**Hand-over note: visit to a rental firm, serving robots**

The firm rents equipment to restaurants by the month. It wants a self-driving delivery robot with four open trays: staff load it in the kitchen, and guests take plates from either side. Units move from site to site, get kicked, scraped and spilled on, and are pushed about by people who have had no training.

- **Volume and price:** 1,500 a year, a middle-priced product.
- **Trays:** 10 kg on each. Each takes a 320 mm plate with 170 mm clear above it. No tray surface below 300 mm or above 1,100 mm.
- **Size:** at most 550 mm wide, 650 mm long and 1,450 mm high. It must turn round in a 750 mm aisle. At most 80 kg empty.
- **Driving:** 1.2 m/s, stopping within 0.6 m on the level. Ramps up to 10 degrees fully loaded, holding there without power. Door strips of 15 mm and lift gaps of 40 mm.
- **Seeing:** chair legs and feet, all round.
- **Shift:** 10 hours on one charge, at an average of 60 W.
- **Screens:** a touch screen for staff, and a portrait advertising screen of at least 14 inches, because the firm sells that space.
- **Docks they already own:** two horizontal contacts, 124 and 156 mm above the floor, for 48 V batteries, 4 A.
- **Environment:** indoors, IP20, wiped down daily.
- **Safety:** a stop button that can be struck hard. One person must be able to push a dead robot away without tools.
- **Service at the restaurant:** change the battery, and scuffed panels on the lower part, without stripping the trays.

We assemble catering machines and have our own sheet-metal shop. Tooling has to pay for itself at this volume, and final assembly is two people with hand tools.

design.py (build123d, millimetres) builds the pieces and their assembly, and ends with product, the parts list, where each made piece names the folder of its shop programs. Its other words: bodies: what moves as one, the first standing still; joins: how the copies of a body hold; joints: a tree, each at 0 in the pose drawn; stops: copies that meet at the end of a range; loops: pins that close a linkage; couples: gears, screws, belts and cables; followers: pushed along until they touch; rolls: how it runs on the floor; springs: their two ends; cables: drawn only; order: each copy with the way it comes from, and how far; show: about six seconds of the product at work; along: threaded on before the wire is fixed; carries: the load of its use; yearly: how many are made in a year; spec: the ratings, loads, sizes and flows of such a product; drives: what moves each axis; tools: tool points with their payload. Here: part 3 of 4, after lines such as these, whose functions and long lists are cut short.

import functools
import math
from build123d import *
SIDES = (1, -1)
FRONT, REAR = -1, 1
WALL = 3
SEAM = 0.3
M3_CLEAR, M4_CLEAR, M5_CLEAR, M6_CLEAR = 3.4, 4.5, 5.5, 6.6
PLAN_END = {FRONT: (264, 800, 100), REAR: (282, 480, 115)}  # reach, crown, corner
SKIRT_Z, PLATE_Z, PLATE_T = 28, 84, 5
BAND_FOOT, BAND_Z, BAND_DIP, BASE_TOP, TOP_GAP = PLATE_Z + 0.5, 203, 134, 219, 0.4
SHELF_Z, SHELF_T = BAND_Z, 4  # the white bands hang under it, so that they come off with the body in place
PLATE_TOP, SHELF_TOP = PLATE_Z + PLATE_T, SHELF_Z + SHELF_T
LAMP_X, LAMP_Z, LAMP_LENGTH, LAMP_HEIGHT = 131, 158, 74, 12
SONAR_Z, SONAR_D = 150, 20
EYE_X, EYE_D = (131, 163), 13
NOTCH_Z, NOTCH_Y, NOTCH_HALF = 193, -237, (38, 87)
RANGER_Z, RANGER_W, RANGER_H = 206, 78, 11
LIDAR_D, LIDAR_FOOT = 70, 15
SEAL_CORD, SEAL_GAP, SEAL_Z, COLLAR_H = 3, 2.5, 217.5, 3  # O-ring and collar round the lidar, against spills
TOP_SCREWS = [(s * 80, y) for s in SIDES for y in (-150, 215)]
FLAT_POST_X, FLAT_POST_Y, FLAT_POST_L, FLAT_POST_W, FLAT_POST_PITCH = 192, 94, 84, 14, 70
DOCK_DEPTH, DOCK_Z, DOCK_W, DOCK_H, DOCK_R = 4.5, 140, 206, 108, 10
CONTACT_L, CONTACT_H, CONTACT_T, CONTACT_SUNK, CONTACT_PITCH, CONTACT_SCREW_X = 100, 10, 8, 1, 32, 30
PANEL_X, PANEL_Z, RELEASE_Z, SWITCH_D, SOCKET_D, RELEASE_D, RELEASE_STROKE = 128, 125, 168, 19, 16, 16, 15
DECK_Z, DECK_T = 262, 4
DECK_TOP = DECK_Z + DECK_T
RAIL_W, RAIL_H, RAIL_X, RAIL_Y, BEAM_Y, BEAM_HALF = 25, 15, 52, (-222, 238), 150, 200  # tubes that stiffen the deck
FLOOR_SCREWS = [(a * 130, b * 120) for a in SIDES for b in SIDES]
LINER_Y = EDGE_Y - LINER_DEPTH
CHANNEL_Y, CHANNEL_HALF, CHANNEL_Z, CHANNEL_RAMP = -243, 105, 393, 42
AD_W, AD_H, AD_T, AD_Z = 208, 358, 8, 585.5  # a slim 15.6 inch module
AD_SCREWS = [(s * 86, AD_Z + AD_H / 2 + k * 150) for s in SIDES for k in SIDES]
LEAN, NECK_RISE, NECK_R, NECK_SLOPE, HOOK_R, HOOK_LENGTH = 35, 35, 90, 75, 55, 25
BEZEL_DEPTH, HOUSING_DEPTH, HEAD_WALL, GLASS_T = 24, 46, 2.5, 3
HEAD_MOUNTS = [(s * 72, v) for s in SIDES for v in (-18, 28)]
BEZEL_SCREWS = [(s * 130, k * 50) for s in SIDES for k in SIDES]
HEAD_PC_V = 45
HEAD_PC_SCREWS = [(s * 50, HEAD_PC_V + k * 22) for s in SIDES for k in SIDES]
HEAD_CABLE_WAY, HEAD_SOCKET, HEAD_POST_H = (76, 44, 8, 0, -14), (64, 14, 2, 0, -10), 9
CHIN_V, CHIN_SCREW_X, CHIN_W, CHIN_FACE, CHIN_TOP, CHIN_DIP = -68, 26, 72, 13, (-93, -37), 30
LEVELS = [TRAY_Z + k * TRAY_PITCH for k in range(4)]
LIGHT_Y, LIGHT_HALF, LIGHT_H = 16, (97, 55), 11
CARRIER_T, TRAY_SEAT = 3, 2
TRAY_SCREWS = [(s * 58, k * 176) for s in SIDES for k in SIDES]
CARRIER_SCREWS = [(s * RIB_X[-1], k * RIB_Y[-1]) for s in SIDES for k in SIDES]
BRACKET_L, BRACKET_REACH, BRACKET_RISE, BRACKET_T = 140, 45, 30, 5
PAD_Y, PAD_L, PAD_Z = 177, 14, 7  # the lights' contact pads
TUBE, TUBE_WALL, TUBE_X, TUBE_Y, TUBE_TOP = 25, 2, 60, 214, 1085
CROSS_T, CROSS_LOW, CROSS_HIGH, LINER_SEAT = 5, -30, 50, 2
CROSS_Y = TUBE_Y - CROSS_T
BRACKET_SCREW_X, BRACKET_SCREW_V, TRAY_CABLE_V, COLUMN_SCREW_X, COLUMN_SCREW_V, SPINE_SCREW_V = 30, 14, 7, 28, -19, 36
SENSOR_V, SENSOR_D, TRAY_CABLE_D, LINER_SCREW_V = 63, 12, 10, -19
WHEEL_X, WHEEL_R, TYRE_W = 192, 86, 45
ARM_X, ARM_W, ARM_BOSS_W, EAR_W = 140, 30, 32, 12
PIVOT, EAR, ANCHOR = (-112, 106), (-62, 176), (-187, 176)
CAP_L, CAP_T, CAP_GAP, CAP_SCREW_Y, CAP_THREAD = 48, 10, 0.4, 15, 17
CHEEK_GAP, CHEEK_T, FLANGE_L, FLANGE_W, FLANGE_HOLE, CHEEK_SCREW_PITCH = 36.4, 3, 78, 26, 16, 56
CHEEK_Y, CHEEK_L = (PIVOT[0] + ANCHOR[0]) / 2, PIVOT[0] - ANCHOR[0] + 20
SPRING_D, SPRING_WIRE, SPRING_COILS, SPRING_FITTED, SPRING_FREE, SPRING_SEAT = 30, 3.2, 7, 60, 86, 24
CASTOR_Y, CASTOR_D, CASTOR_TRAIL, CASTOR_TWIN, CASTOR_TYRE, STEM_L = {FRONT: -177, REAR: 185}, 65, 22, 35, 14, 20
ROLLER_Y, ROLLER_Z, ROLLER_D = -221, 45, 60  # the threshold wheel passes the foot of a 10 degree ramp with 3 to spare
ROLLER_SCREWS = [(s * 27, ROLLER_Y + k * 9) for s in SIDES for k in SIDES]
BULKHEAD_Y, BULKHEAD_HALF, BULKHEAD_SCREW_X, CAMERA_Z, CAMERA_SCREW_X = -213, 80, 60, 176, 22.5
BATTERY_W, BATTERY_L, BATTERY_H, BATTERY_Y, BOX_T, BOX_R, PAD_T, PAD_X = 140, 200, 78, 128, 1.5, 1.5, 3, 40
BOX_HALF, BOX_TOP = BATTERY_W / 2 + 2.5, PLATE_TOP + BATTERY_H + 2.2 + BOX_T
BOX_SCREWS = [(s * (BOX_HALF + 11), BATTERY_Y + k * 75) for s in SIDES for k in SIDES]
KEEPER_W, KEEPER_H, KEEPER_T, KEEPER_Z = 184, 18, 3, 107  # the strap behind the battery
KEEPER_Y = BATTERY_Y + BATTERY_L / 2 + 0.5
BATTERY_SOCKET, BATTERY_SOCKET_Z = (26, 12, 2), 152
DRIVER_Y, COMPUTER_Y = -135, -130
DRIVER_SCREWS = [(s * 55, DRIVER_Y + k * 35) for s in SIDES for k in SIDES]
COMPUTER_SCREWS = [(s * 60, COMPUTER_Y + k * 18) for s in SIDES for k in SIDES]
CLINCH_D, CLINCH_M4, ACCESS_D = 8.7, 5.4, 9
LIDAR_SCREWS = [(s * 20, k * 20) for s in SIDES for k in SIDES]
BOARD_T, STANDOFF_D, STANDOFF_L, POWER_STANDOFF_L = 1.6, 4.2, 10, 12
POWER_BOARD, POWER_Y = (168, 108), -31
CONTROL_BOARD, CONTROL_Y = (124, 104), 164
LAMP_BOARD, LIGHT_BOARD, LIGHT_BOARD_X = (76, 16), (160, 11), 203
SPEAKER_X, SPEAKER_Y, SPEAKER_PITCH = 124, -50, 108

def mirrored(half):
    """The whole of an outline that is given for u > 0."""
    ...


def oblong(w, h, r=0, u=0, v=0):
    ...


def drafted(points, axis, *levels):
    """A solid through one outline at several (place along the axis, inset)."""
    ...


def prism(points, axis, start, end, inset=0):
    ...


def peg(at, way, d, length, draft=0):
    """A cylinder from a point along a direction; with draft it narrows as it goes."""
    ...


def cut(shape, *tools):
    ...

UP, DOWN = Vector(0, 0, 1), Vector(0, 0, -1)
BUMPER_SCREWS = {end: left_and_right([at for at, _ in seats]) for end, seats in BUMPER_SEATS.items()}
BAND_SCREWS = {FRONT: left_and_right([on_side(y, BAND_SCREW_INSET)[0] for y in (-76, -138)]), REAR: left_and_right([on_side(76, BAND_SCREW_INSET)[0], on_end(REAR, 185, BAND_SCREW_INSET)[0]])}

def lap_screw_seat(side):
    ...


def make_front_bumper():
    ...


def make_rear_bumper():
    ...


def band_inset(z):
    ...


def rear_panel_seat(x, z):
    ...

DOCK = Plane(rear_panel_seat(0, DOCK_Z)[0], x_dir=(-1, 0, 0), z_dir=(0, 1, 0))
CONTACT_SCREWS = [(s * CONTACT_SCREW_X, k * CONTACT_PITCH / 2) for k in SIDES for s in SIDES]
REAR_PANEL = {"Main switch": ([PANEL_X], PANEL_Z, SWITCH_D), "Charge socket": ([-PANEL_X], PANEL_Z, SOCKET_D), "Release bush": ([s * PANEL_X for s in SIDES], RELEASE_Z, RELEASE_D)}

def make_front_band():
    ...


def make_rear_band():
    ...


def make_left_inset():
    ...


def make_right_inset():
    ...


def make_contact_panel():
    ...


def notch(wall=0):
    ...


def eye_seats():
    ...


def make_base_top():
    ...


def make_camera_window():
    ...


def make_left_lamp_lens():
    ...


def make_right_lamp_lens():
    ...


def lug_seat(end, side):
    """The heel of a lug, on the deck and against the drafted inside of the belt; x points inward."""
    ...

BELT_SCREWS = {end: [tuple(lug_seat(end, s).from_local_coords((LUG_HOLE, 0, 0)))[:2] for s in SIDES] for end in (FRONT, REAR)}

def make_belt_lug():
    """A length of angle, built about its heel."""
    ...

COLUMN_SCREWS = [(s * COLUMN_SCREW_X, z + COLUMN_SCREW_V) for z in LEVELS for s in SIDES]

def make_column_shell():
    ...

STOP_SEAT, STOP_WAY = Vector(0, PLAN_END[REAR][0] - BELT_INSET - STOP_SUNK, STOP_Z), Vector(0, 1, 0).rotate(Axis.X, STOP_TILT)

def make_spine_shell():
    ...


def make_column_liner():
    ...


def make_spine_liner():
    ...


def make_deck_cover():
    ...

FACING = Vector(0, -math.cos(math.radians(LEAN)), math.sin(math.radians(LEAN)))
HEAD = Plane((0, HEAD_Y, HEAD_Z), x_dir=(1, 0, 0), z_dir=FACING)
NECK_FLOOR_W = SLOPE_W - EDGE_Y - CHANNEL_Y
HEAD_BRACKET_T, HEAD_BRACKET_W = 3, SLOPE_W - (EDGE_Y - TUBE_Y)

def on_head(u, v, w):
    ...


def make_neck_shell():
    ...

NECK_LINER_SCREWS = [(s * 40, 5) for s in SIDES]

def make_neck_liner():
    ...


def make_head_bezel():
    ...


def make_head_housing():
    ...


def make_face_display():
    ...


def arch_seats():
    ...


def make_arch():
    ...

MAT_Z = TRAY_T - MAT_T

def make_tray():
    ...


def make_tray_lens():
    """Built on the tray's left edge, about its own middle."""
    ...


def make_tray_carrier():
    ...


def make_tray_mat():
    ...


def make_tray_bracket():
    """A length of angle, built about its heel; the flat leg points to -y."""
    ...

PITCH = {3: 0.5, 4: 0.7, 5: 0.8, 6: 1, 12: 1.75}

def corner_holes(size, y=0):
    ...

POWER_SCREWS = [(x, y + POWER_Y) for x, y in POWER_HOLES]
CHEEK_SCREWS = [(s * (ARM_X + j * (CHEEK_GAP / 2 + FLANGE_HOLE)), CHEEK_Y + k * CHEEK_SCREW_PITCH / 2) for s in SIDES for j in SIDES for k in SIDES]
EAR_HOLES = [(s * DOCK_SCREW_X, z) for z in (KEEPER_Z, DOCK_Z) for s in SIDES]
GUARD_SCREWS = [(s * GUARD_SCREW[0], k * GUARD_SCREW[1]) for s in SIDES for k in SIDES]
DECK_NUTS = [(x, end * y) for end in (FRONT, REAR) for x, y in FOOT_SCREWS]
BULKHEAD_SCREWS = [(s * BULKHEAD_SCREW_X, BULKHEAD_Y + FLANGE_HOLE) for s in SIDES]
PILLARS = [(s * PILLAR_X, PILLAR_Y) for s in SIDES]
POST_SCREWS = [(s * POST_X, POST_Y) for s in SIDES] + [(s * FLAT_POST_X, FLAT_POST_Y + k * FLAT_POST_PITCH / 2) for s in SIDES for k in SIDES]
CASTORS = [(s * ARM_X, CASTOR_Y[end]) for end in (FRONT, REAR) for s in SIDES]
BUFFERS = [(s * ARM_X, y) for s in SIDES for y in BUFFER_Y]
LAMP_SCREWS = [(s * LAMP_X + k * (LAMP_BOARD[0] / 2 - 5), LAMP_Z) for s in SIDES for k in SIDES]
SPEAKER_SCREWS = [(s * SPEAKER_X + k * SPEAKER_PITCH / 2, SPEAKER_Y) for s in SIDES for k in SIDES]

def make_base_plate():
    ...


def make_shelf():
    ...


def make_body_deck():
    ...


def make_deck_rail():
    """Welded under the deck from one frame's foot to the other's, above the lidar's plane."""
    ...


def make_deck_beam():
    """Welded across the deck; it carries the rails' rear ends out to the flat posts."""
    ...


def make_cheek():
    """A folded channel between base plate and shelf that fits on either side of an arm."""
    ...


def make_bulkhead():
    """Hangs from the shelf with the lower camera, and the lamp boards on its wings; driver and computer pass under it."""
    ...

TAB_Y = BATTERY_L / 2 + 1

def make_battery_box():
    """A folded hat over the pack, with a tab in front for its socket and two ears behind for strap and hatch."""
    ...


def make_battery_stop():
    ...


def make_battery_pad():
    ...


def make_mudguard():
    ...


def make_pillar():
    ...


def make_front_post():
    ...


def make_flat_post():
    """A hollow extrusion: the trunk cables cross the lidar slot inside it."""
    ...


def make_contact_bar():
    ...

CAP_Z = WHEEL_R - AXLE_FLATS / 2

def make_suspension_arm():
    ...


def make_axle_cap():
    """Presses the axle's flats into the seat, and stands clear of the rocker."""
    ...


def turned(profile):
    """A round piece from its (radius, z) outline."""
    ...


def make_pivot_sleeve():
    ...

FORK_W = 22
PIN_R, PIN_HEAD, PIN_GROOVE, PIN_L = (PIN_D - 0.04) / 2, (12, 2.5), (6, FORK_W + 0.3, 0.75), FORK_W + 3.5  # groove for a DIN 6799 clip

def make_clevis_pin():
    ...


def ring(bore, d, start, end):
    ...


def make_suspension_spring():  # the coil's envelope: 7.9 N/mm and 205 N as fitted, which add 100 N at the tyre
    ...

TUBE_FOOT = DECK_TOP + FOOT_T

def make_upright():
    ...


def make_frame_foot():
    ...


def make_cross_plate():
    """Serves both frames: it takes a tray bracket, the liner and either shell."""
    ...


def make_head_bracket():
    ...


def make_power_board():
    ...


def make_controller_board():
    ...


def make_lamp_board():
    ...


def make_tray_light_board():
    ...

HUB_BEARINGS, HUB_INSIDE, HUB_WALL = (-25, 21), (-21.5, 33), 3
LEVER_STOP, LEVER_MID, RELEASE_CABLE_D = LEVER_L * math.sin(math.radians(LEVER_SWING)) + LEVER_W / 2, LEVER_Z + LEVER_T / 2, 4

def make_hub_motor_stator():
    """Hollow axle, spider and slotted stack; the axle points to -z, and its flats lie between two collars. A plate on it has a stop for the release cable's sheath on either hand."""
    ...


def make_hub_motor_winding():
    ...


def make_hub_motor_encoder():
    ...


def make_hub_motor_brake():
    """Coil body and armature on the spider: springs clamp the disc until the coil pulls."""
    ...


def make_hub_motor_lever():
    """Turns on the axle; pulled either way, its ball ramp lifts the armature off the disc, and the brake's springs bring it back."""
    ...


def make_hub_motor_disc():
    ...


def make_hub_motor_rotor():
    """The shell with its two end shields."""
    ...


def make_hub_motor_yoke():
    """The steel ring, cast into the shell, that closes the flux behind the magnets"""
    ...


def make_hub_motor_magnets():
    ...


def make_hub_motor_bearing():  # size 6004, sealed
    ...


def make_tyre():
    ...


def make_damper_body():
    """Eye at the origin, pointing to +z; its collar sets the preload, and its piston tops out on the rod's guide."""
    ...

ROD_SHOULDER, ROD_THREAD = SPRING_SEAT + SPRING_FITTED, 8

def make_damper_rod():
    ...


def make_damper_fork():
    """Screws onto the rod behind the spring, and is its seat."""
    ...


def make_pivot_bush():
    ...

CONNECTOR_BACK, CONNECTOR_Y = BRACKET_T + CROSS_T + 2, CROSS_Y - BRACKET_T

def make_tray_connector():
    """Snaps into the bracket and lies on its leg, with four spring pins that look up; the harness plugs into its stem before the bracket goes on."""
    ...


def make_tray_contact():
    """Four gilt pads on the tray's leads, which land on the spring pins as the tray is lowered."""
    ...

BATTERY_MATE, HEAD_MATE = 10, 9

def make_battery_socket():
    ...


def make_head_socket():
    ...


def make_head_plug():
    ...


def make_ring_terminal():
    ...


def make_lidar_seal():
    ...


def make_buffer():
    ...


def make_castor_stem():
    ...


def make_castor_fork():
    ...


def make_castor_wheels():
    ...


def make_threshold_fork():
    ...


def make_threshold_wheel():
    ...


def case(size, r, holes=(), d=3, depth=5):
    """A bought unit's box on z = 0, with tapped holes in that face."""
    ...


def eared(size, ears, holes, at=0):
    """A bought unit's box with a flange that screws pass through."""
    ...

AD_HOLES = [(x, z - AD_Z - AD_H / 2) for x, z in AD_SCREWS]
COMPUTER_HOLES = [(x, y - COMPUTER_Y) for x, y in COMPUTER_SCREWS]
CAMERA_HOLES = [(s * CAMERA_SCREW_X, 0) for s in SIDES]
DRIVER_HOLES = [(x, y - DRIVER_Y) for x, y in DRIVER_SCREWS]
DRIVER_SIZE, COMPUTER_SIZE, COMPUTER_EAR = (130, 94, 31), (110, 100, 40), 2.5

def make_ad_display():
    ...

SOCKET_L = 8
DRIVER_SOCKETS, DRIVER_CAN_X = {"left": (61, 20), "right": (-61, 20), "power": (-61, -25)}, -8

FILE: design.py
COMPUTER_SOCKETS, SOCKET_ROW, RANGER_SOCKET = {"power": 40, "network": -36, "controller": 18, "lidar": 0}, 15, 38


def socket(at, way, w, h):
    # A unit's keyed socket, drawn with its plug in it
    outline = [(w / 2, -h / 2), (w / 2, h / 4), (w / 2 - h / 4, h / 2), (-w / 2, h / 2), (-w / 2, -h / 2)]
    return Plane(at, x_dir=(0, 1, 0) if way[1] == 0 else (1, 0, 0), z_dir=way) * prism(outline, "Z", -1, SOCKET_L)


def make_battery():
    """Slides onto its socket; behind it has a handle and the main fuse."""
    rear = BATTERY_L / 2
    with BuildPart() as part:
        add(case((BATTERY_W, BATTERY_L, BATTERY_H), 5))
        chamfer(part.edges().group_by(Axis.Z)[-1], 2)
        mouth = oblong(*BATTERY_SOCKET, 0, BATTERY_SOCKET_Z - PLATE_TOP)
        add(drafted(mouth, "Y", (-rear - 1, -2), (1.5 - rear, -2), (4 - rear, -0.1), (BATTERY_MATE + 1 - rear, -0.1)), mode=Mode.SUBTRACT)
        handle = [*mirrored([(50, rear - 1), (50, rear + 28, 10)]), *mirrored([(44, rear - 1), (44, rear + 22, 4)])[::-1]]
        add(prism(handle, "Z", 40, 52))
        add(prism(oblong(24, 10, 3, -40, 65), "Y", rear - 1, rear + 8))
    return part.part


def make_wheel_driver():
    with BuildPart() as part:
        add(case(DRIVER_SIZE, 2, DRIVER_HOLES, depth=6))
        with Locations((0, 0, DRIVER_SIZE[2])), GridLocations(9, 0, 13, 1):
            Box(5, DRIVER_SIZE[1], 12, mode=Mode.SUBTRACT)
        add([socket((*spot, DRIVER_SIZE[2]), (0, 0, 1), 20, 8) for spot in DRIVER_SOCKETS.values()])
        add(socket((DRIVER_CAN_X, DRIVER_SIZE[1] / 2, 20), (0, 1, 0), 10, 5))
    return part.part


def make_navigation_computer():
    with BuildPart() as part:
        add(eared(COMPUTER_SIZE, (130, 50, COMPUTER_EAR), COMPUTER_HOLES))
        with Locations((0, 0, COMPUTER_SIZE[2])), GridLocations(8, 0, 12, 1):
            Box(4.5, COMPUTER_SIZE[1], 16, mode=Mode.SUBTRACT)
        add([socket((x, -COMPUTER_SIZE[1] / 2, SOCKET_ROW), (0, -1, 0), 13, 8) for x in COMPUTER_SOCKETS.values()])
        add([socket((0, COMPUTER_SIZE[1] / 2, SHELF_Z - CAMERA_Z), (0, 1, 0), 13, 8), socket((COMPUTER_SIZE[0] / 2, -RANGER_SOCKET, SOCKET_ROW), (1, 0, 0), 13, 8)])
    return part.part


HEAD_PC_SIZE = (88, 44, 12)
HEAD_PC_SOCKETS = {"camera": 30, "speakers": 15, "display": 3, "power": -9, "network": -21}


def make_interface_computer():
    with BuildPart() as part:
        add(eared(HEAD_PC_SIZE, (110, 54, BOARD_T), [(u, v - HEAD_PC_V) for u, v in HEAD_PC_SCREWS]))
        add([socket((u, -HEAD_PC_SIZE[1] / 2, 7), (0, -1, 0), 10, 6) for u in HEAD_PC_SOCKETS.values()])
    return part.part


def make_lidar():
    """Screwed from above through its foot, so that it comes out through the deck."""
    with BuildPart() as part:
        add(turned([(0, 0), (LIDAR_D / 2, 0), (LIDAR_D / 2, LIDAR_FOOT, 1.5), (23, LIDAR_FOOT), (22, 38, 3), (0, 38)]))
        add([peg((*spot, 0), UP, M3_CLEAR, LIDAR_FOOT) for spot in LIDAR_SCREWS], mode=Mode.SUBTRACT)
        add(socket((0, 0, 0), (0, 0, -1), 11, 6))
    return part.part


def make_lower_depth_camera():
    with BuildPart() as part:
        add(case((90, 25, 25), 10, CAMERA_HOLES))
        with Locations((0, 0, 25)), GridLocations(25, 0, 3, 1):
            Cylinder(5, 2, mode=Mode.SUBTRACT)
        add(socket((0, 0, 0), (0, 0, -1), 10, 5))
    return part.part

def make_upper_depth_camera():
    """A sealed wedge under the head, built in the head's frame. It sees from 1 to 59 degrees below level, so a table top from 0.2 m on."""
    look = Vector(0, -1, 0).rotate(Axis.X, CHIN_DIP + LEAN - 90)
    top, down, seat = Vector(0, *CHIN_TOP), Vector(0, -look.Z, look.Y), -HOUSING_DEPTH
    low = top + down * CHIN_FACE
    heel = low - look * 15
    with BuildPart() as part:
        add(prism([(CHIN_V + 8, seat), (CHIN_V - 9, seat), (top.Y, top.Z, 1), (low.Y, low.Z, 1), (heel.Y, heel.Z, 4), (CHIN_V + 8, seat - 6, 2)], "X", -CHIN_W / 2, CHIN_W / 2))
        with BuildSketch(Plane((top + low) / 2, x_dir=(1, 0, 0), z_dir=look)), GridLocations(24, 0, 3, 1):
            Circle(4)
        extrude(amount=-0.6, mode=Mode.SUBTRACT)
        add([peg((s * CHIN_SCREW_X, CHIN_V, seat), DOWN, 3, 5) for s in SIDES], mode=Mode.SUBTRACT)
        add(prism(oblong(11, 5, 1, 0, CHIN_V), "Z", seat - 1, seat + 6))  # its socket, with the plug in it
    return part.part


def make_speaker():
    return eared((96, 44, 20), (SPEAKER_PITCH + 10, 12, 2), [(k * SPEAKER_PITCH / 2, 0) for k in SIDES])


def make_antenna():
    return case((46, 14, 1), 2)


def probe(d, length):
    """A round sensor that sits flush in a panel, looking along +z."""
    return turned([(0, -length), (d / 2 - 0.03, -length), (d / 2 - 0.03, 0), (d / 2 - 2, 0), (d / 2 - 2.5, -1.2), (0, -1.2)])


def make_ultrasonic_sensor():
    return probe(SONAR_D, 18)


def make_obstacle_sensor():
    return probe(EYE_D, 10)


def make_tray_sensor():
    return probe(SENSOR_D, 9)


RANGER_BACK = NOTCH_Y + 14


def make_range_sensor():
    """Built in place; its flange is bonded behind the wall of the notch."""
    outline = oblong(RANGER_W, RANGER_H, 3, 0, RANGER_Z)
    with BuildPart() as part:
        add(cut(prism(outline, "Y", NOTCH_Y, RANGER_BACK, -2), notch(WALL + 0.05)))
        add(prism(outline, "Y", NOTCH_Y + 2, RANGER_BACK, SEAM))
        add(prism(outline, "Y", NOTCH_Y, NOTCH_Y + 4, 2.5), mode=Mode.SUBTRACT)
    return part.part


STOP_D, PANEL_THREAD = 22, 12


def panel_part(d, length, front):
    return turned([(0, -length), (d / 2 - 1.5, -length), (d / 2 - 1.5, -PANEL_THREAD), (d / 2, -PANEL_THREAD), (d / 2, 0), *front])


def make_stop_button():
    return panel_part(STOP_D, 28, [(15, 0), (15, 5), (10, 6), (10, 13), (19, 14, 1), (19, 23, 5), (0, 25)])


def make_main_switch():
    return panel_part(SWITCH_D, 30, [(11, 0), (11, 1), (9.5, 2), (7.5, 2), (7.5, 1.5), (0, 1.5)])


RELEASE_L, RELEASE_STEM = 36, 6


def make_release_bush():
    """The housing of a pull cable, whose knob locks with a twist anywhere on its stroke; the lock is left out"""
    low, bore = 4 - RELEASE_L, RELEASE_STEM / 2 + 0.05
    with BuildPart() as part:
        add(panel_part(RELEASE_D, RELEASE_L, [(10, 0), (10, 2), (0, 2)]))
        add(turned([(0, -RELEASE_L), (RELEASE_CABLE_D / 2 + 0.05, -RELEASE_L), (RELEASE_CABLE_D / 2 + 0.05, low), (4.55, low), (4.55, low + 4 + RELEASE_STROKE), (bore, low + 4 + RELEASE_STROKE), (bore, 2), (0, 2)]), mode=Mode.SUBTRACT)
    return part.part


def make_release_knob():
    low, r = 4 - RELEASE_L, RELEASE_STEM / 2
    return turned([(0, low), (4.5, low), (4.5, low + 4), (r, low + 4), (r, 2.5), (6, 2.5), (6, 10, 2), (13, 11, 1), (13, 16, 2), (0, 17)])


def make_charge_socket():
    return panel_part(SOCKET_D, 16, [(9.5, 0), (9.5, 2), (7.5, 2), (7.5, 6), (6, 6), (6, 1), (0, 1)])


# ---------------------------------------------------------------- fasteners


def hex_nut(d, flats, height):
    with BuildPart() as part:
        with BuildSketch():
            RegularPolygon(flats / 2, 6, major_radius=False)
            Circle(d / 2, mode=Mode.SUBTRACT)
        extrude(amount=height)
    return part.part


def lock_nut(d):  # ISO 7040, the M4 one lower
    flats, height, overall = {4: (7, 3.2, 5), 8: (13, 6.8, 9.2), 12: (18, 10.8, 14.4)}[d]
    with BuildPart() as part:
        add(hex_nut(d, flats, height))
        add(turned([(d / 2, height), (0.47 * flats, height), (0.4 * flats, overall), (d / 2, overall)]))
    return part.part


def clinch_nut(d=6):  # self-clinching
    shank, body, height = {4: (CLINCH_M4, 7.9, 2), 6: (CLINCH_D, 11, 4)}[d]
    return turned([(d / 2, -0.9), (shank / 2, -0.9), (shank / 2, 0), (body / 2, 0), (body / 2, height), (d / 2, height)])


def screw(d, length, head, key):
    with BuildPart() as part:
        add(turned([(0, -length), (0.39 * d, -length), (d / 2, 0.12 * d - length), (d / 2, 0), *head]))
        with BuildSketch(Plane.XY.offset(head[-1][1])):
            RegularPolygon(key / 2, 6, major_radius=False)
        extrude(amount=-0.6 * head[-1][1], mode=Mode.SUBTRACT)
    return part.part


@functools.cache
def button_screw(d, length):  # ISO 7380
    r, h = (5.25 if d == 6 else 0.95 * d), 0.55 * d
    return screw(d, length, [(r, 0), (r, 0.15 * h), (0.9 * r, 0.4 * h), (0.45 * r, h), (0, h)], {3: 2, 4: 2.5, 5: 3, 6: 4}[d])


@functools.cache
def cap_screw(d, length):  # ISO 4762
    r = {6: 5, 8: 6.5}[d]
    return screw(d, length, [(r, 0), (r, 0.9 * d), (0.9 * r, d), (0, d)], {6: 5, 8: 6}[d])


@functools.cache
def tapping_screw(d, length):
    r, h = 0.945 * d, 0.83 * d
    with BuildPart() as part:
        add(turned([(0, -length), (0.1 * d, -length), (d / 2, 0.8 * d - length), (d / 2, 0), (r, 0), (r, 0.58 * h), (0.66 * r, h), (0, h)]))
        with Locations((0, 0, h)):
            Box(d, 0.25 * d, h, mode=Mode.SUBTRACT)
            Box(0.25 * d, d, h, mode=Mode.SUBTRACT)
    return part.part


def make_clip():  # DIN 6799
    with BuildPart() as part:
        add(ring(PIN_GROOVE[0], 12, 0, 0.7))
        with Locations((6, 0, 0)):
            Box(12, 5.3, 2, mode=Mode.SUBTRACT)
    return part.part


# ---------------------------------------------------------------- where each copy stands

AHEAD, BACK, LEFT = Vector(0, -1, 0), Vector(0, 1, 0), Vector(1, 0, 0)
HERE = [Location()]


def facing(at, way):
    """Sets a piece's origin at a point with its z along a direction."""
    way = Vector(way)
    return Plane(at, x_dir=LEFT if abs(way.X) < 1e-6 else UP.cross(way), z_dir=way).location


def on_level(spots, z, way=UP):
    return [facing((x, y, z), way) for x, y in spots]


def in_head(spots, w, way=1):
    return [facing(on_head(u, v, w), FACING * way) for u, v in spots]


def turned_round(end):
    return Rot(0, 0, 180 if end == FRONT else 0)


def on_trays(spots, v, way=UP):
    return [facing((x, y, z + v), way) for z in LEVELS for x, y in spots]


def on_frame(end, xs, y, v, way):
    return [facing((x, end * y, z + v), way) for z in LEVELS for x in xs]


HUBS = [facing((s * WHEEL_X, 0, WHEEL_R), LEFT * s) for s in SIDES]
DAMPERS = [facing((s * ARM_X, *ANCHOR), BACK) for s in SIDES]
SUSPENSION_PINS = [(s, spot, head) for s in SIDES for spot, head in ((PIVOT, s), (ANCHOR, -s))]  # each bolt's head lies on the side where it can be drawn
CHEEK_OUT = CHEEK_GAP / 2 + CHEEK_T
POWER_Z, CONTROL_Z = PLATE_Z + POWER_STANDOFF_L, BOX_TOP - BOX_T + STANDOFF_L
LAMP_Y = BULKHEAD_Y + CHEEK_T - STANDOFF_L
HEAD_POST_W = HEAD_WALL - HOUSING_DEPTH + HEAD_POST_H
ANTENNA = (92, -50)
PANEL_SEATS = {**{name: [rear_panel_seat(x, z) for x in xs] for name, (xs, z, _) in REAR_PANEL.items()}, "Stop button": [(STOP_SEAT, STOP_WAY)]}
MOTOR_PARTS = ["Hub motor " + part for part in ("stator", "winding", "encoder", "brake", "rotor", "yoke", "magnets", "disc")]
HEAD_FLOOR = HEAD_WALL - HOUSING_DEPTH


def on_bars(depth):
    return [DOCK.location * facing((0, k * CONTACT_PITCH / 2, DOCK_DEPTH - CONTACT_SUNK - depth), DOWN) for k in SIDES]


PLACES = {
    # chassis
    "Base plate": [Pos(0, 0, PLATE_Z)],
    "Shelf": [Pos(0, 0, SHELF_Z)],
    "Body deck": [Pos(0, 0, DECK_Z)],
    "Deck rail": [facing((s * RAIL_X, RAIL_Y[0], DECK_Z - RAIL_H / 2), BACK) for s in SIDES],
    "Deck beam": [facing((-BEAM_HALF, BEAM_Y, DECK_TOP + RAIL_H / 2), LEFT)],
    "Cheek": [Pos(s * (ARM_X + j * CHEEK_GAP / 2), CHEEK_Y, PLATE_TOP) * turned_round(s * j) for s in SIDES for j in SIDES],
    "Bulkhead": [Pos(0, BULKHEAD_Y, PLATE_TOP)],
    "Pillar": on_level(PILLARS, PLATE_TOP),
    "Front post": on_level(POST_SCREWS[:2], SHELF_TOP),
    "Flat post": [Pos(s * FLAT_POST_X, FLAT_POST_Y, SHELF_TOP) for s in SIDES],
    "Lower cheek screw": on_level(CHEEK_SCREWS, PLATE_Z, DOWN),
    "Cheek nut": [facing((*spot, z), way) for k in range(0, len(CHEEK_SCREWS), 2) for z, way in ((PLATE_TOP + CHEEK_T, UP), (SHELF_Z - CHEEK_T, DOWN)) for spot in CHEEK_SCREWS[k : k + 2]],
    "Bulkhead nut": on_level(BULKHEAD_SCREWS, SHELF_Z - CHEEK_T, DOWN),
    "Deck nut": on_level(DECK_NUTS, DECK_Z, DOWN),
    "Shelf screw": on_level(CHEEK_SCREWS + BULKHEAD_SCREWS, SHELF_TOP),
    "Lower pillar screw": on_level(PILLARS, PLATE_Z, DOWN),
    "Upper pillar screw": on_level(PILLARS, SHELF_TOP),
    "Lower post screw": on_level(POST_SCREWS, SHELF_Z, DOWN),
    "Upper post screw": on_level(POST_SCREWS, DECK_TOP),
    # running gear
    "Suspension arm": [Pos(s * ARM_X, 0, 0) for s in SIDES],
    "Pivot bush": [facing((s * ARM_X + j * ARM_BOSS_W / 2, *PIVOT), LEFT * j) for s in SIDES for j in SIDES],
    "Pivot sleeve": [facing((s * ARM_X - CHEEK_GAP / 2, *spot), LEFT) for s, spot, _ in SUSPENSION_PINS],
    "Pivot bolt": [facing((s * ARM_X + head * CHEEK_OUT, *spot), LEFT * head) for s, spot, head in SUSPENSION_PINS],
    "Pivot nut": [facing((s * ARM_X - head * CHEEK_OUT, *spot), LEFT * -head) for s, spot, head in SUSPENSION_PINS],
    "Damper body": DAMPERS,
    "Damper rod": DAMPERS,
    "Damper fork": DAMPERS,
    "Suspension spring": [place * Pos(0, 0, SPRING_SEAT) for place in DAMPERS],
    "Clevis pin": [facing((s * (ARM_X + FORK_W / 2), *EAR), LEFT * -s) for s in SIDES],
    "Clevis clip": [facing((s * (ARM_X + FORK_W / 2 - PIN_GROOVE[1]), *EAR), LEFT * -s) * Rot(0, 0, -90) for s in SIDES],
    "Buffer": on_level(BUFFERS, PLATE_TOP),
    **{name: HUBS for name in (*MOTOR_PARTS, "Hub motor lever", "Tyre")},
    "Hub motor bearing": [hub * Pos(0, 0, z) for hub in HUBS for z in HUB_BEARINGS],
    "Axle cap": [Pos(s * ARM_X, 0, CAP_Z) for s in SIDES],
    "Axle cap screw": on_level([(s * ARM_X, k * CAP_SCREW_Y) for s in SIDES for k in SIDES], CAP_Z - CAP_T, DOWN),
    "Mudguard": [turned_round(s) for s in SIDES],
    "Mudguard screw": on_level(GUARD_SCREWS, PLATE_TOP + WALL),
    "Castor stem": on_level(CASTORS, 0),
    "Castor fork": on_level(CASTORS, 0),
    "Castor wheels": [facing((x, y + CASTOR_TRAIL, CASTOR_D / 2), LEFT) for x, y in CASTORS],
    "Castor nut": on_level(CASTORS[2:], PLATE_TOP),
    "Threshold fork": [Pos(0, ROLLER_Y, 0)],
    "Threshold wheel": [facing((0, ROLLER_Y, ROLLER_Z), LEFT)],
    "Threshold screw": on_level(ROLLER_SCREWS, PLATE_Z - 2.5, DOWN),
    # electrics of the base
    "Battery": [Pos(0, BATTERY_Y, PLATE_TOP)],
    "Battery box": [Pos(0, BATTERY_Y, PLATE_TOP)],
    "Battery pad": [Pos(s * PAD_X, BATTERY_Y, BOX_TOP - BOX_T - PAD_T) for s in SIDES],
    "Battery socket": [facing((0, BATTERY_Y - TAB_Y, BATTERY_SOCKET_Z), BACK)],
    "Battery box nut": on_level(BOX_SCREWS, PLATE_TOP + BOX_T) + [facing((x, KEEPER_Y - BOX_T, z), AHEAD) for x, z in EAR_HOLES],
    "Battery box screw": on_level(BOX_SCREWS, PLATE_Z, DOWN),
    "Battery stop": [facing((0, KEEPER_Y, KEEPER_Z), BACK)],
    "Battery stop screw": [facing((x, KEEPER_Y + KEEPER_T, z), BACK) for x, z in EAR_HOLES[:2]],
    "Wheel driver": [Pos(0, DRIVER_Y, PLATE_TOP)],
    "Driver screw": on_level(DRIVER_SCREWS, PLATE_Z, DOWN),
    "Power board": [Pos(0, POWER_Y, POWER_Z)],
    "Power standoff": on_level(POWER_SCREWS, PLATE_Z),
    "Power board screw": on_level(POWER_SCREWS, POWER_Z + BOARD_T),
    "Controller board": [Pos(0, CONTROL_Y, CONTROL_Z)],
    "Controller standoff": on_level(corner_holes(CONTROL_BOARD, CONTROL_Y), BOX_TOP - BOX_T),
    "Controller screw": on_level(corner_holes(CONTROL_BOARD, CONTROL_Y), CONTROL_Z + BOARD_T),
    "Lamp board": [facing((s * LAMP_X, LAMP_Y, LAMP_Z), AHEAD) for s in SIDES],
    "Lamp standoff": [facing((x, LAMP_Y + STANDOFF_L, z), AHEAD) for x, z in LAMP_SCREWS],
    "Lamp screw": [facing((x, LAMP_Y - BOARD_T, z), AHEAD) for x, z in LAMP_SCREWS],
    "Lower depth camera": [facing((0, BULKHEAD_Y, CAMERA_Z), AHEAD)],
    "Lower camera screw": [facing((x, BULKHEAD_Y + CHEEK_T, CAMERA_Z), BACK) for x, _ in CAMERA_HOLES],
    "Navigation computer": [facing((0, COMPUTER_Y, SHELF_Z), DOWN)],
    "Computer screw": on_level(COMPUTER_SCREWS, SHELF_Z - COMPUTER_EAR, DOWN),
    "Lidar": [Pos(0, 0, SHELF_TOP)],
    "Lidar screw": on_level(LIDAR_SCREWS, SHELF_TOP + LIDAR_FOOT),
    "Lidar seal": [Pos(0, 0, SEAL_Z + SEAL_CORD / 2)],
    # skin of the base
    **{name: HERE for name in ("Front bumper", "Rear bumper", "Front band", "Rear band", "Left inset", "Right inset", "Base top", "Camera window", "Left lamp lens", "Right lamp lens")},
    "Bumper screw": on_level(BUMPER_SCREWS[FRONT] + BUMPER_SCREWS[REAR], PLATE_Z - WALL, DOWN),
    "Lap screw": [facing(*lap_screw_seat(s)) for s in SIDES],
    "Lap nut": [facing(at - out * 2 * WALL, -out) for at, out in map(lap_screw_seat, SIDES)],
    "Band screw": on_level(BAND_SCREWS[FRONT] + BAND_SCREWS[REAR], BAND_Z - WALL, DOWN),
    "Base top screw": on_level(TOP_SCREWS, SHELF_TOP + WALL),
    "Ultrasonic sensor": [facing((0, band_inset(SONAR_Z) - PLAN_END[FRONT][0], SONAR_Z), AHEAD)],
    "Obstacle sensor": [facing(*seat) for seat in eye_seats()],
    "Range sensor": HERE,
    "Contact panel": [DOCK.location],
    "Contact bar": [DOCK.location * Pos(0, k * CONTACT_PITCH / 2, DOCK_DEPTH - CONTACT_SUNK) for k in SIDES],
    "Contact screw": [DOCK.location * facing((u, v, DOCK_DEPTH - WALL), DOWN) for u, v in CONTACT_SCREWS],
    "Ring terminal": on_bars(0),
    "Terminal washer": on_bars(0.8),
    "Terminal screw": on_bars(1.3),
    "Contact panel screw": [facing((x, KEEPER_Y + WALL, z), BACK) for x, z in EAR_HOLES[2:]],
    **{name: [facing(*seat) for seat in seats] for name, seats in PANEL_SEATS.items()},
    **{name + " nut": [facing(at - out * (WALL + 0.15), -out) for at, out in seats] for name, seats in PANEL_SEATS.items()},
    "Release knob": [facing(*seat) for seat in PANEL_SEATS["Release bush"]],
    # frames
    "Frame foot": [turned_round(end) * Pos(0, 0, DECK_TOP) for end in (FRONT, REAR)],
    "Upright": [Pos(s * TUBE_X, end * (TUBE_Y + TUBE / 2), TUBE_FOOT) for end in (FRONT, REAR) for s in SIDES],
    "Cross plate": [turned_round(end) * facing((0, TUBE_Y, z), AHEAD) for end in (FRONT, REAR) for z in LEVELS],
    "Head bracket": HERE,
    "Foot screw": on_level(DECK_NUTS, TUBE_FOOT),
    "Speaker": [Pos(s * SPEAKER_X, SPEAKER_Y, DECK_TOP) for s in SIDES],
    "Speaker screw": on_level(SPEAKER_SCREWS, DECK_TOP + 2),
    # skin of the body
    **{name: HERE for name in ("Column shell", "Spine shell", "Column liner", "Spine liner", "Deck cover", "Neck shell", "Neck liner", "Arch")},
    "Advertising display": [facing((0, CHANNEL_Y, AD_Z + AD_H / 2), AHEAD)],
    "Display screw": [facing((x, CHANNEL_Y + WALL, z), BACK) for x, z in AD_SCREWS],
    "Column screw": [facing((x, -CROSS_Y, z), BACK) for x, z in COLUMN_SCREWS],
    "Spine screw": on_frame(REAR, [0], TUBE_Y + WALL, SPINE_SCREW_V, BACK),
    "Column liner screw": on_frame(FRONT, [TUBE_X, -TUBE_X], CROSS_Y - LINER_SEAT, LINER_SCREW_V, BACK),
    "Spine liner screw": on_frame(REAR, [TUBE_X, -TUBE_X], CROSS_Y - LINER_SEAT, LINER_SCREW_V, AHEAD),
    "Neck liner screw": in_head(NECK_LINER_SCREWS, HEAD_BRACKET_W - HEAD_BRACKET_T - 2.5, -1),
    "Belt lug": [lug_seat(end, s).location for end in (FRONT, REAR) for s in SIDES],
    "Belt screw": on_level(BELT_SCREWS[FRONT] + BELT_SCREWS[REAR], DECK_TOP + WALL),
    "Deck cover screw": on_level(FLOOR_SCREWS, DECK_TOP + WALL),
    "Arch screw": [facing(at - way * WALL, -way) for at, way in arch_seats()],
    "Tray sensor": on_frame(FRONT, [0], LINER_Y, SENSOR_V, BACK),
    # head
    **{name: [HEAD.location] for name in ("Head bezel", "Head housing", "Face display", "Upper depth camera")},
    "Head insert": in_head(HEAD_MOUNTS, NECK_FLOOR_W, -1),
    "Head screw": in_head(HEAD_MOUNTS, HEAD_BRACKET_W - HEAD_BRACKET_T, -1),
    "Bezel screw": in_head(BEZEL_SCREWS, -BEZEL_DEPTH - HEAD_WALL, -1),
    "Interface computer": in_head([(0, HEAD_PC_V)], HEAD_POST_W),
    "Interface screw": in_head(HEAD_PC_SCREWS, HEAD_POST_W + BOARD_T),
    **{name: in_head([HEAD_SOCKET[3:]], HEAD_FLOOR) for name in ("Head socket", "Head plug")},
    "Upper camera screw": in_head([(s * CHIN_SCREW_X, CHIN_V) for s in SIDES], HEAD_FLOOR),
    "Antenna": in_head([ANTENNA], HEAD_FLOOR),
    # trays
    "Tray": on_trays([(0, 0)], 0),
    "Tray carrier": on_trays([(0, 0)], 0),
    "Tray mat": on_trays([(0, 0)], MAT_Z),
    "Tray lens": [Pos(0, LIGHT_Y, z) * turned_round(s) for z in LEVELS for s in SIDES],
    "Tray light board": [Pos(s * LIGHT_BOARD_X, LIGHT_Y, z + CARRIER_T) * Rot(0, 0, s * 90) for z in LEVELS for s in SIDES],
    "Carrier screw": on_trays(CARRIER_SCREWS, 0, DOWN),
    "Tray screw": on_trays(TRAY_SCREWS, CARRIER_T + TRAY_SEAT),
    "Tray bracket": [turned_round(end) * Pos(0, CROSS_Y, z - BRACKET_T) for end in (FRONT, REAR) for z in LEVELS],
    "Tray connector": on_frame(REAR, [0], CONNECTOR_Y, TRAY_CABLE_V, AHEAD),
    "Tray contact": on_trays([(0, PAD_Y)], PAD_Z),
    "Bracket screw": [place for end in (FRONT, REAR) for place in on_frame(end, [BRACKET_SCREW_X, -BRACKET_SCREW_X], CROSS_Y - BRACKET_T, BRACKET_SCREW_V, AHEAD * end)],
}


def copies(piece, name):
    return [place * piece for place in PLACES[name]]


if __name__ == "__main__":
    assembly = Compound(
        children=[
            *copies(make_base_plate(), "Base plate"),  # Base plate
            *copies(make_shelf(), "Shelf"),  # Shelf
            *copies(make_body_deck(), "Body deck"),  # Body deck
            *copies(make_deck_rail(), "Deck rail"),  # Deck rail
            *copies(make_deck_beam(), "Deck beam"),  # Deck beam
            *copies(make_cheek(), "Cheek"),  # Cheek
            *copies(make_bulkhead(), "Bulkhead"),  # Bulkhead
            *copies(make_pillar(), "Pillar"),  # Pillar
            *copies(make_front_post(), "Front post"),  # Front post
            *copies(make_flat_post(), "Flat post"),  # Flat post
            *copies(button_screw(6, 12), "Lower cheek screw"),  # Lower cheek screw
            *copies(clinch_nut(), "Cheek nut"),  # Cheek nut
            *copies(clinch_nut(), "Bulkhead nut"),  # Bulkhead nut
            *copies(clinch_nut(), "Deck nut"),  # Deck nut
            *copies(cap_screw(6, 12), "Shelf screw"),  # Shelf screw
            *copies(cap_screw(6, 12), "Lower pillar screw"),  # Lower pillar screw
            *copies(cap_screw(6, 12), "Upper pillar screw"),  # Upper pillar screw
            *copies(cap_screw(6, 12), "Lower post screw"),  # Lower post screw
            *copies(cap_screw(6, 12), "Upper post screw"),  # Upper post screw
            *copies(make_suspension_arm(), "Suspension arm"),  # Suspension arm
            *copies(make_pivot_bush(), "Pivot bush"),  # Pivot bush
            *copies(make_pivot_sleeve(), "Pivot sleeve"),  # Pivot sleeve
            *copies(cap_screw(8, 55), "Pivot bolt"),  # Pivot bolt
            *copies(lock_nut(8), "Pivot nut"),  # Pivot nut
            *copies(make_damper_body(), "Damper body"),  # Damper body
            *copies(make_damper_rod(), "Damper rod"),  # Damper rod
            *copies(make_damper_fork(), "Damper fork"),  # Damper fork
            *copies(make_suspension_spring(), "Suspension spring"),  # Suspension spring
            *copies(make_clevis_pin(), "Clevis pin"),  # Clevis pin
            *copies(make_clip(), "Clevis clip"),  # Clevis clip
            *copies(make_buffer(), "Buffer"),  # Buffer
            *copies(make_hub_motor_stator(), "Hub motor stator"),  # Hub motor stator
            *copies(make_hub_motor_winding(), "Hub motor winding"),  # Hub motor winding
            *copies(make_hub_motor_encoder(), "Hub motor encoder"),  # Hub motor encoder
            *copies(make_hub_motor_brake(), "Hub motor brake"),  # Hub motor brake
            *copies(make_hub_motor_lever(), "Hub motor lever"),  # Hub motor lever
            *copies(make_hub_motor_rotor(), "Hub motor rotor"),  # Hub motor rotor
            *copies(make_hub_motor_yoke(), "Hub motor yoke"),  # Hub motor yoke
            *copies(make_hub_motor_magnets(), "Hub motor magnets"),  # Hub motor magnets
            *copies(make_hub_motor_disc(), "Hub motor disc"),  # Hub motor disc
            *copies(make_tyre(), "Tyre"),  # Tyre
            *copies(make_hub_motor_bearing(), "Hub motor bearing"),  # Hub motor bearing
            *copies(make_axle_cap(), "Axle cap"),  # Axle cap
            *copies(cap_screw(6, 25), "Axle cap screw"),  # Axle cap screw
            *copies(make_mudguard(), "Mudguard"),  # Mudguard
            *copies(button_screw(4, 8), "Mudguard screw"),  # Mudguard screw
            *copies(make_castor_stem(), "Castor stem"),  # Castor stem
            *copies(make_castor_fork(), "Castor fork"),  # Castor fork
            *copies(make_castor_wheels(), "Castor wheels"),  # Castor wheels
            *copies(lock_nut(12), "Castor nut"),  # Castor nut
            *copies(make_threshold_fork(), "Threshold fork"),  # Threshold fork
            *copies(make_threshold_wheel(), "Threshold wheel"),  # Threshold wheel
            *copies(button_screw(5, 8), "Threshold screw"),  # Threshold screw
            *copies(make_battery(), "Battery"),  # Battery
            *copies(make_battery_box(), "Battery box"),  # Battery box
            *copies(make_battery_pad(), "Battery pad"),  # Battery pad
            *copies(make_battery_socket(), "Battery socket"),  # Battery socket
            *copies(clinch_nut(4), "Battery box nut"),  # Battery box nut
            *copies(button_screw(4, 10), "Battery box screw"),  # Battery box screw
            *copies(make_battery_stop(), "Battery stop"),  # Battery stop
            *copies(button_screw(4, 8), "Battery stop screw"),  # Battery stop screw
            *copies(make_wheel_driver(), "Wheel driver"),  # Wheel driver
            *copies(button_screw(3, 10), "Driver screw"),  # Driver screw
            *copies(make_power_board(), "Power board"),  # Power board
            *copies(ring(3, STANDOFF_D, 0, POWER_STANDOFF_L), "Power standoff"),  # Power standoff
            *copies(button_screw(3, 6), "Power board screw"),  # Power board screw
            *copies(make_controller_board(), "Controller board"),  # Controller board
            *copies(ring(3, STANDOFF_D, 0, STANDOFF_L), "Controller standoff"),  # Controller standoff
            *copies(button_screw(3, 6), "Controller screw"),  # Controller screw
            *copies(make_lamp_board(), "Lamp board"),  # Lamp board
            *copies(ring(3, STANDOFF_D, 0, STANDOFF_L), "Lamp standoff"),  # Lamp standoff
            *copies(button_screw(3, 6), "Lamp screw"),  # Lamp screw
            *copies(make_lower_depth_camera(), "Lower depth camera"),  # Lower depth camera
            *copies(button_screw(3, 6), "Lower camera screw"),  # Lower camera screw
            *copies(make_navigation_computer(), "Navigation computer"),  # Navigation computer
            *copies(button_screw(3, 6), "Computer screw"),  # Computer screw
            *copies(make_lidar(), "Lidar"),  # Lidar
            *copies(button_screw(3, 20), "Lidar screw"),  # Lidar screw
            *copies(make_lidar_seal(), "Lidar seal"),  # Lidar seal
            *copies(make_front_bumper(), "Front bumper"),  # Front bumper
            *copies(make_rear_bumper(), "Rear bumper"),  # Rear bumper
            *copies(make_front_band(), "Front band"),  # Front band
            *copies(make_rear_band(), "Rear band"),  # Rear band
            *copies(make_left_inset(), "Left inset"),  # Left inset
            *copies(make_right_inset(), "Right inset"),  # Right inset
            *copies(make_base_top(), "Base top"),  # Base top
            *copies(make_camera_window(), "Camera window"),  # Camera window
            *copies(make_left_lamp_lens(), "Left lamp lens"),  # Left lamp lens
            *copies(make_right_lamp_lens(), "Right lamp lens"),  # Right lamp lens
            *copies(button_screw(4, 8), "Bumper screw"),  # Bumper screw
            *copies(button_screw(4, 12), "Lap screw"),  # Lap screw
            *copies(lock_nut(4), "Lap nut"),  # Lap nut
            *copies(button_screw(4, 8), "Band screw"),  # Band screw
            *copies(button_screw(4, 8), "Base top screw"),  # Base top screw
            *copies(make_ultrasonic_sensor(), "Ultrasonic sensor"),  # Ultrasonic sensor
            *copies(make_obstacle_sensor(), "Obstacle sensor"),  # Obstacle sensor
            *copies(make_range_sensor(), "Range sensor"),  # Range sensor
            *copies(make_contact_panel(), "Contact panel"),  # Contact panel

            *copies(make_contact_bar(), "Contact bar"),  # Contact bar
            *copies(button_screw(3, 6), "Contact screw"),  # Contact screw
            *copies(make_ring_terminal(), "Ring terminal"),  # Ring terminal
            *copies(ring(3.2, 7, 0, 0.5), "Terminal washer"),  # Terminal washer
            *copies(button_screw(3, 5), "Terminal screw"),  # Terminal screw
            *copies(button_screw(4, 8), "Contact panel screw"),  # Contact panel screw
            *copies(make_main_switch(), "Main switch"),  # Main switch
            *copies(make_release_bush(), "Release bush"),  # Release bush
            *copies(make_release_knob(), "Release knob"),  # Release knob
            *copies(make_charge_socket(), "Charge socket"),  # Charge socket
            *copies(make_stop_button(), "Stop button"),  # Stop button
            *copies(hex_nut(SWITCH_D, 22, 3), "Main switch nut"),  # Main switch nut
            *copies(hex_nut(RELEASE_D, 19, 3), "Release bush nut"),  # Release bush nut
            *copies(hex_nut(SOCKET_D, 19, 3), "Charge socket nut"),  # Charge socket nut
            *copies(hex_nut(STOP_D, 26, 3), "Stop button nut"),  # Stop button nut
            *copies(make_frame_foot(), "Frame foot"),  # Frame foot
            *copies(make_upright(), "Upright"),  # Upright
            *copies(make_cross_plate(), "Cross plate"),  # Cross plate
            *copies(make_head_bracket(), "Head bracket"),  # Head bracket
            *copies(cap_screw(6, 16), "Foot screw"),  # Foot screw
            *copies(make_speaker(), "Speaker"),  # Speaker
            *copies(button_screw(3, 6), "Speaker screw"),  # Speaker screw
            *copies(make_column_shell(), "Column shell"),  # Column shell
            *copies(make_spine_shell(), "Spine shell"),  # Spine shell
            *copies(make_belt_lug(), "Belt lug"),  # Belt lug
            *copies(make_column_liner(), "Column liner"),  # Column liner
            *copies(make_spine_liner(), "Spine liner"),  # Spine liner
            *copies(make_deck_cover(), "Deck cover"),  # Deck cover
            *copies(make_neck_shell(), "Neck shell"),  # Neck shell
            *copies(make_neck_liner(), "Neck liner"),  # Neck liner
            *copies(make_arch(), "Arch"),  # Arch
            *copies(make_ad_display(), "Advertising display"),  # Advertising display
            *copies(button_screw(3, 6), "Display screw"),  # Display screw
            *copies(tapping_screw(4.2, 16), "Column screw"),  # Column screw
            *copies(button_screw(4, 8), "Spine screw"),  # Spine screw
            *copies(button_screw(4, 6), "Column liner screw"),  # Column liner screw
            *copies(button_screw(4, 6), "Spine liner screw"),  # Spine liner screw
            *copies(button_screw(3, 6), "Neck liner screw"),  # Neck liner screw
            *copies(button_screw(4, 8), "Belt screw"),  # Belt screw
            *copies(button_screw(4, 8), "Deck cover screw"),  # Deck cover screw
            *copies(tapping_screw(4.2, 16), "Arch screw"),  # Arch screw
            *copies(make_tray_sensor(), "Tray sensor"),  # Tray sensor
            *copies(make_head_bezel(), "Head bezel"),  # Head bezel
            *copies(make_head_housing(), "Head housing"),  # Head housing
            *copies(make_face_display(), "Face display"),  # Face display
            *copies(ring(4, 5, -8, 0), "Head insert"),  # Head insert
            *copies(button_screw(4, 40), "Head screw"),  # Head screw
            *copies(tapping_screw(4.2, 16), "Bezel screw"),  # Bezel screw
            *copies(make_interface_computer(), "Interface computer"),  # Interface computer
            *copies(tapping_screw(2.9, 9.5), "Interface screw"),  # Interface screw
            *copies(make_upper_depth_camera(), "Upper depth camera"),  # Upper depth camera
            *copies(button_screw(3, 6), "Upper camera screw"),  # Upper camera screw
            *copies(make_head_socket(), "Head socket"),  # Head socket
            *copies(make_head_plug(), "Head plug"),  # Head plug
            *copies(make_antenna(), "Antenna"),  # Antenna
            *copies(make_tray(), "Tray"),  # Tray
            *copies(make_tray_carrier(), "Tray carrier"),  # Tray carrier
            *copies(make_tray_mat(), "Tray mat"),  # Tray mat
            *copies(make_tray_lens(), "Tray lens"),  # Tray lens
            *copies(make_tray_light_board(), "Tray light board"),  # Tray light board
            *copies(tapping_screw(2.9, 9.5), "Carrier screw"),  # Carrier screw
            *copies(button_screw(5, 10), "Tray screw"),  # Tray screw
            *copies(make_tray_bracket(), "Tray bracket"),  # Tray bracket
            *copies(make_tray_connector(), "Tray connector"),  # Tray connector
            *copies(make_tray_contact(), "Tray contact"),  # Tray contact
            *copies(button_screw(5, 10), "Bracket screw"),  # Bracket screw
        ]
    )


# ---------------------------------------------------------------- the product

WHITE, DARK, GREY, CYAN = "#eef3f6 plastic", "#2f3a41 plastic", "#48565f plastic", "#19eef0 plastic"
STEEL, BLACK = "mild steel S235", "black plastic"


def every(*names):
    return [f"{name}-{k + 1}" for name in names for k in range(len(PLACES[name]))]


def some(name, *numbers):
    return [f"{name}-{k}" for k in numbers]


def nth(name, k, of):
    """The k-th of that many equal shares of a piece's copies."""
    count = len(PLACES[name]) // of
    return every(name)[k * count : (k + 1) * count]


def made(material, finish, **more):
    return {"material": material, "finish": finish, **more}


def bought(name, grams, finish=BLACK, material="ABS", threads=()):
    return {"bought": name, "grams": grams, "finish": finish, "material": material, **({"threads": list(threads)} if threads else {})}


def thread(male, d, pitch, start, end, at=(0, 0)):
    return {"male": male, "d": d, "pitch": pitch, "from": [*at, start], "to": [*at, end]}


def m3_holes(spots, depth=5):
    return [thread(False, 3, PITCH[3], 0, depth, spot) for spot in spots]


MADE = {
    **{name: made(STEEL, "black paint") for name in ("Base plate", "Shelf", "Body deck", "Deck rail", "Deck beam", "Cheek", "Bulkhead", "Frame foot", "Upright", "Cross plate", "Head bracket")},
    **{name: made("galvanised steel DX51D", "zinc steel") for name in ("Battery box", "Battery stop")},
    "Axle cap": made(STEEL, "zinc steel"),
    "Mudguard": made("ABS", BLACK),
    "Battery pad": made("foam", "black foam"),
    "Pillar": made("free-cutting steel 11SMnPb30", "zinc steel"),
    "Front post": made("free-cutting steel 11SMnPb30", "blackened steel"),
    "Pivot sleeve": made("stainless steel 303", "stainless steel"),
    "Clevis pin": made("stainless steel 303", "stainless steel"),
    "Flat post": made("aluminium 6063-T6", "black paint"),
    "Tray bracket": made("aluminium 6063-T6", "dark grey paint"),
    "Suspension arm": made("aluminium A380", "aluminium"),
    "Suspension spring": made("spring steel", "#2a78c8 paint"),
    "Contact bar": made("brass C360", "nickel"),
    **{name: made("ABS", GREY) for name in ("Front bumper", "Rear bumper", "Base top", "Contact panel")},
    **{name: made("ABS", WHITE) for name in ("Front band", "Rear band", "Column shell", "Spine shell", "Neck shell", "Head bezel")},
    **{name: made("ABS", DARK) for name in ("Left inset", "Right inset", "Column liner", "Spine liner", "Neck liner", "Deck cover", "Head housing", "Tray")},
    **{name: made("PC", CYAN) for name in ("Left lamp lens", "Right lamp lens", "Tray lens")},
    "Camera window": made("PC", "#1c282d plastic"),
    "Arch": made("PC", "clear"),
    "Tray carrier": made("aluminium 6061-T6", "dark grey paint"),
    "Tray mat": made("silicone", "#556067 rubber"),
    **{name: made("FR4", "green") for name in ("Power board", "Controller board", "Lamp board", "Tray light board")},
    "Belt lug": made("ABS", WHITE),
}
HUB_MOTOR = "6.5 inch brushless servo hub motor 48 V 250 W, 9 N m, with 4096 count magnetic encoder and spring-applied brake 12 N m, 48 V 10 W, with hand release lever"
RELEASE = "twist-lock pull knob with Bowden cable, M16 bush, 15 mm stroke"
CASTOR, THRESHOLD, DAMPER = "twin-wheel swivel castor 65 mm, M12 stem, 60 kg", "fixed castor 60 mm, 80 kg", "coil-over damper 125 mm with preload collar and rebound stop"
BOUGHT = {
    "Hub motor stator": bought(HUB_MOTOR, 1240, "steel", "steel"),
    "Hub motor winding": bought(HUB_MOTOR, 450, "copper", "copper"),
    "Hub motor brake": bought(HUB_MOTOR, 760, "zinc steel", "steel"),
    "Hub motor lever": bought(HUB_MOTOR, 17, "zinc steel", "steel"),
    "Hub motor disc": bought(HUB_MOTOR, 90, "steel", "steel"),
    "Hub motor encoder": bought(HUB_MOTOR, 15, "green plastic", "FR4"),
    "Hub motor rotor": bought(HUB_MOTOR, 710, "dark grey paint", "aluminium"),
    "Hub motor yoke": bought(HUB_MOTOR, 350, "steel", "steel"),
    "Hub motor magnets": bought(HUB_MOTOR, 290, "nickel", "steel"),
    "Hub motor bearing": bought(HUB_MOTOR, 68, "steel", "steel"),
    "Tyre": bought(HUB_MOTOR, 420, "#3c464d rubber", "rubber"),
    "Castor stem": bought(CASTOR, 95, "zinc steel", "steel", [thread(True, 12, 1.75, PLATE_Z, PLATE_Z + STEM_L)]),
    "Castor fork": bought(CASTOR, 90, DARK, "PA6"),
    "Castor wheels": bought(CASTOR, 130, "#3c464d rubber", "polyurethane"),
    "Threshold fork": bought(THRESHOLD, 95, "blackened steel", "steel"),
    "Threshold wheel": bought(THRESHOLD, 70, "#3c464d rubber", "polyurethane"),
    "Damper body": bought(DAMPER, 95, "black paint", "aluminium"),
    "Damper rod": bought(DAMPER, 28, "steel", "steel", [thread(True, 6, PITCH[6], ROD_SHOULDER, ROD_SHOULDER + ROD_THREAD)]),
    "Damper fork": bought("damper fork end M6 with spring seat", 64, "zinc steel", "steel", [thread(False, 6, PITCH[6], ROD_SHOULDER, ROD_SHOULDER + ROD_THREAD)]),
    "Pivot bush": bought("flanged sintered bronze bush 12 x 16 x 16", 13, "bronze", "bronze"),
    "Tray connector": bought("snap-in spring-pin connector, 4 poles 2 A, with keyed plug", 3, material="PA6"),
    "Tray contact": bought("pad plate for a spring-pin connector, 4 poles 2 A, with leads", 2, material="PA6"),
    "Battery socket": bought("snap-in blind-mate battery socket, 2 poles 40 A and 2 for CAN", 12, material="PA6"),
    "Head socket": bought("snap-in panel socket, 2 x 18 poles at 3 mm pitch, 5 A, with leads", 14, material="PA6"),
    "Head plug": bought("keyed latching plug, 2 x 18 poles at 3 mm pitch, 5 A", 11, material="PA6"),
    "Ring terminal": bought("ring terminal M3, 1.5 mm2", 1, "tin", "copper"),
    "Lidar seal": {"bought": "ORING 70x3"},
    "Buffer": bought("rubber buffer 16 x 10 with M5 stud", 5, "black rubber", "rubber", [thread(True, 5, PITCH[5], 0, -PLATE_T)]),
    "Battery": bought("lithium-ion battery 48 V 15 Ah, 13S3P, with BMS protection, thermistor, fuel gauge on CAN, handle and 30 A fuse", 3400, "#2a78c8 plastic"),
    "Wheel driver": bought("two-channel hub motor servo driver 48 V 2 x 15 A, 30 A peak, CAN", 450, "black paint", "aluminium", m3_holes(DRIVER_HOLES, 6)),
    "Navigation computer": bought("fanless Linux computer 12 V 10 W", 480, "black paint", "aluminium"),
    "Interface computer": bought("Android computer 12 V 5 W with amplifier, microphones, 4G and Wi-Fi", 90, "green plastic", "FR4"),
    "Lidar": bought("360 degree lidar scanner 5 V 2 W", 190),
    "Lower depth camera": bought("RGB-D depth camera, USB 5 V 1.5 W", 75, threads=m3_holes(CAMERA_HOLES)),
    "Upper depth camera": bought("sealed RGB-D depth camera in a wedge case, USB 5 V 1.5 W", 35, "#1c282d plastic", threads=[thread(False, 3, PITCH[3], -HOUSING_DEPTH, -HOUSING_DEPTH - 5, (s * CHIN_SCREW_X, CHIN_V)) for s in SIDES]),
    "Ultrasonic sensor": bought("ultrasonic sensor 20 mm, 5 V", 12, GREY),
    "Obstacle sensor": bought("infrared obstacle sensor 13 mm, 5 V", 4),
    "Tray sensor": bought("infrared tray sensor 12 mm, 5 V", 3),
    "Range sensor": bought("time-of-flight line sensor 5 V", 18),
    "Advertising display": bought("15.6 inch display 1920 x 1080 with bonded cover glass, 12 V 7 W", 850, "#1d2a28 plastic", "glass and aluminium", m3_holes(AD_HOLES, 4)),
    "Face display": bought("10.1 inch touch display 1280 x 720 with cover glass and colour camera, 12 V 3 W", 620, "#1b2426 plastic", "glass and aluminium"),
    "Speaker": bought("box speaker 8 ohm 10 W", 95),
    "Antenna": bought("self-adhesive 4G and Wi-Fi antenna", 2),
    "Stop button": bought("emergency stop button 22 mm, twist release, 2 NC contacts 24 V 3 A", 45, "#d0201a plastic", threads=[thread(True, STOP_D, 1, 0, -PANEL_THREAD)]),
    "Main switch": bought("latching push switch 19 mm, 60 V DC 3 A", 22, "stainless steel", "stainless steel", [thread(True, SWITCH_D, 1, 0, -PANEL_THREAD)]),
    "Release bush": bought(RELEASE, 40, "nickel", "brass", [thread(True, RELEASE_D, 1, 0, -PANEL_THREAD)]),
    "Release knob": bought(RELEASE, 12, "#f2c014 plastic", "PA6"),
    "Charge socket": bought("GX16 charge socket 2 pole 7 A", 12, "nickel", "brass", [thread(True, SOCKET_D, 1, 0, -PANEL_THREAD)]),
    **{f"{name} nut": bought(f"panel nut M{d} x 1", grams, "nickel", "brass", [thread(False, d, 1, 0, 3)]) for name, d, grams in (("Stop button", STOP_D, 5), ("Main switch", SWITCH_D, 3), ("Release bush", RELEASE_D, 2.5), ("Charge socket", SOCKET_D, 2.5))},
}
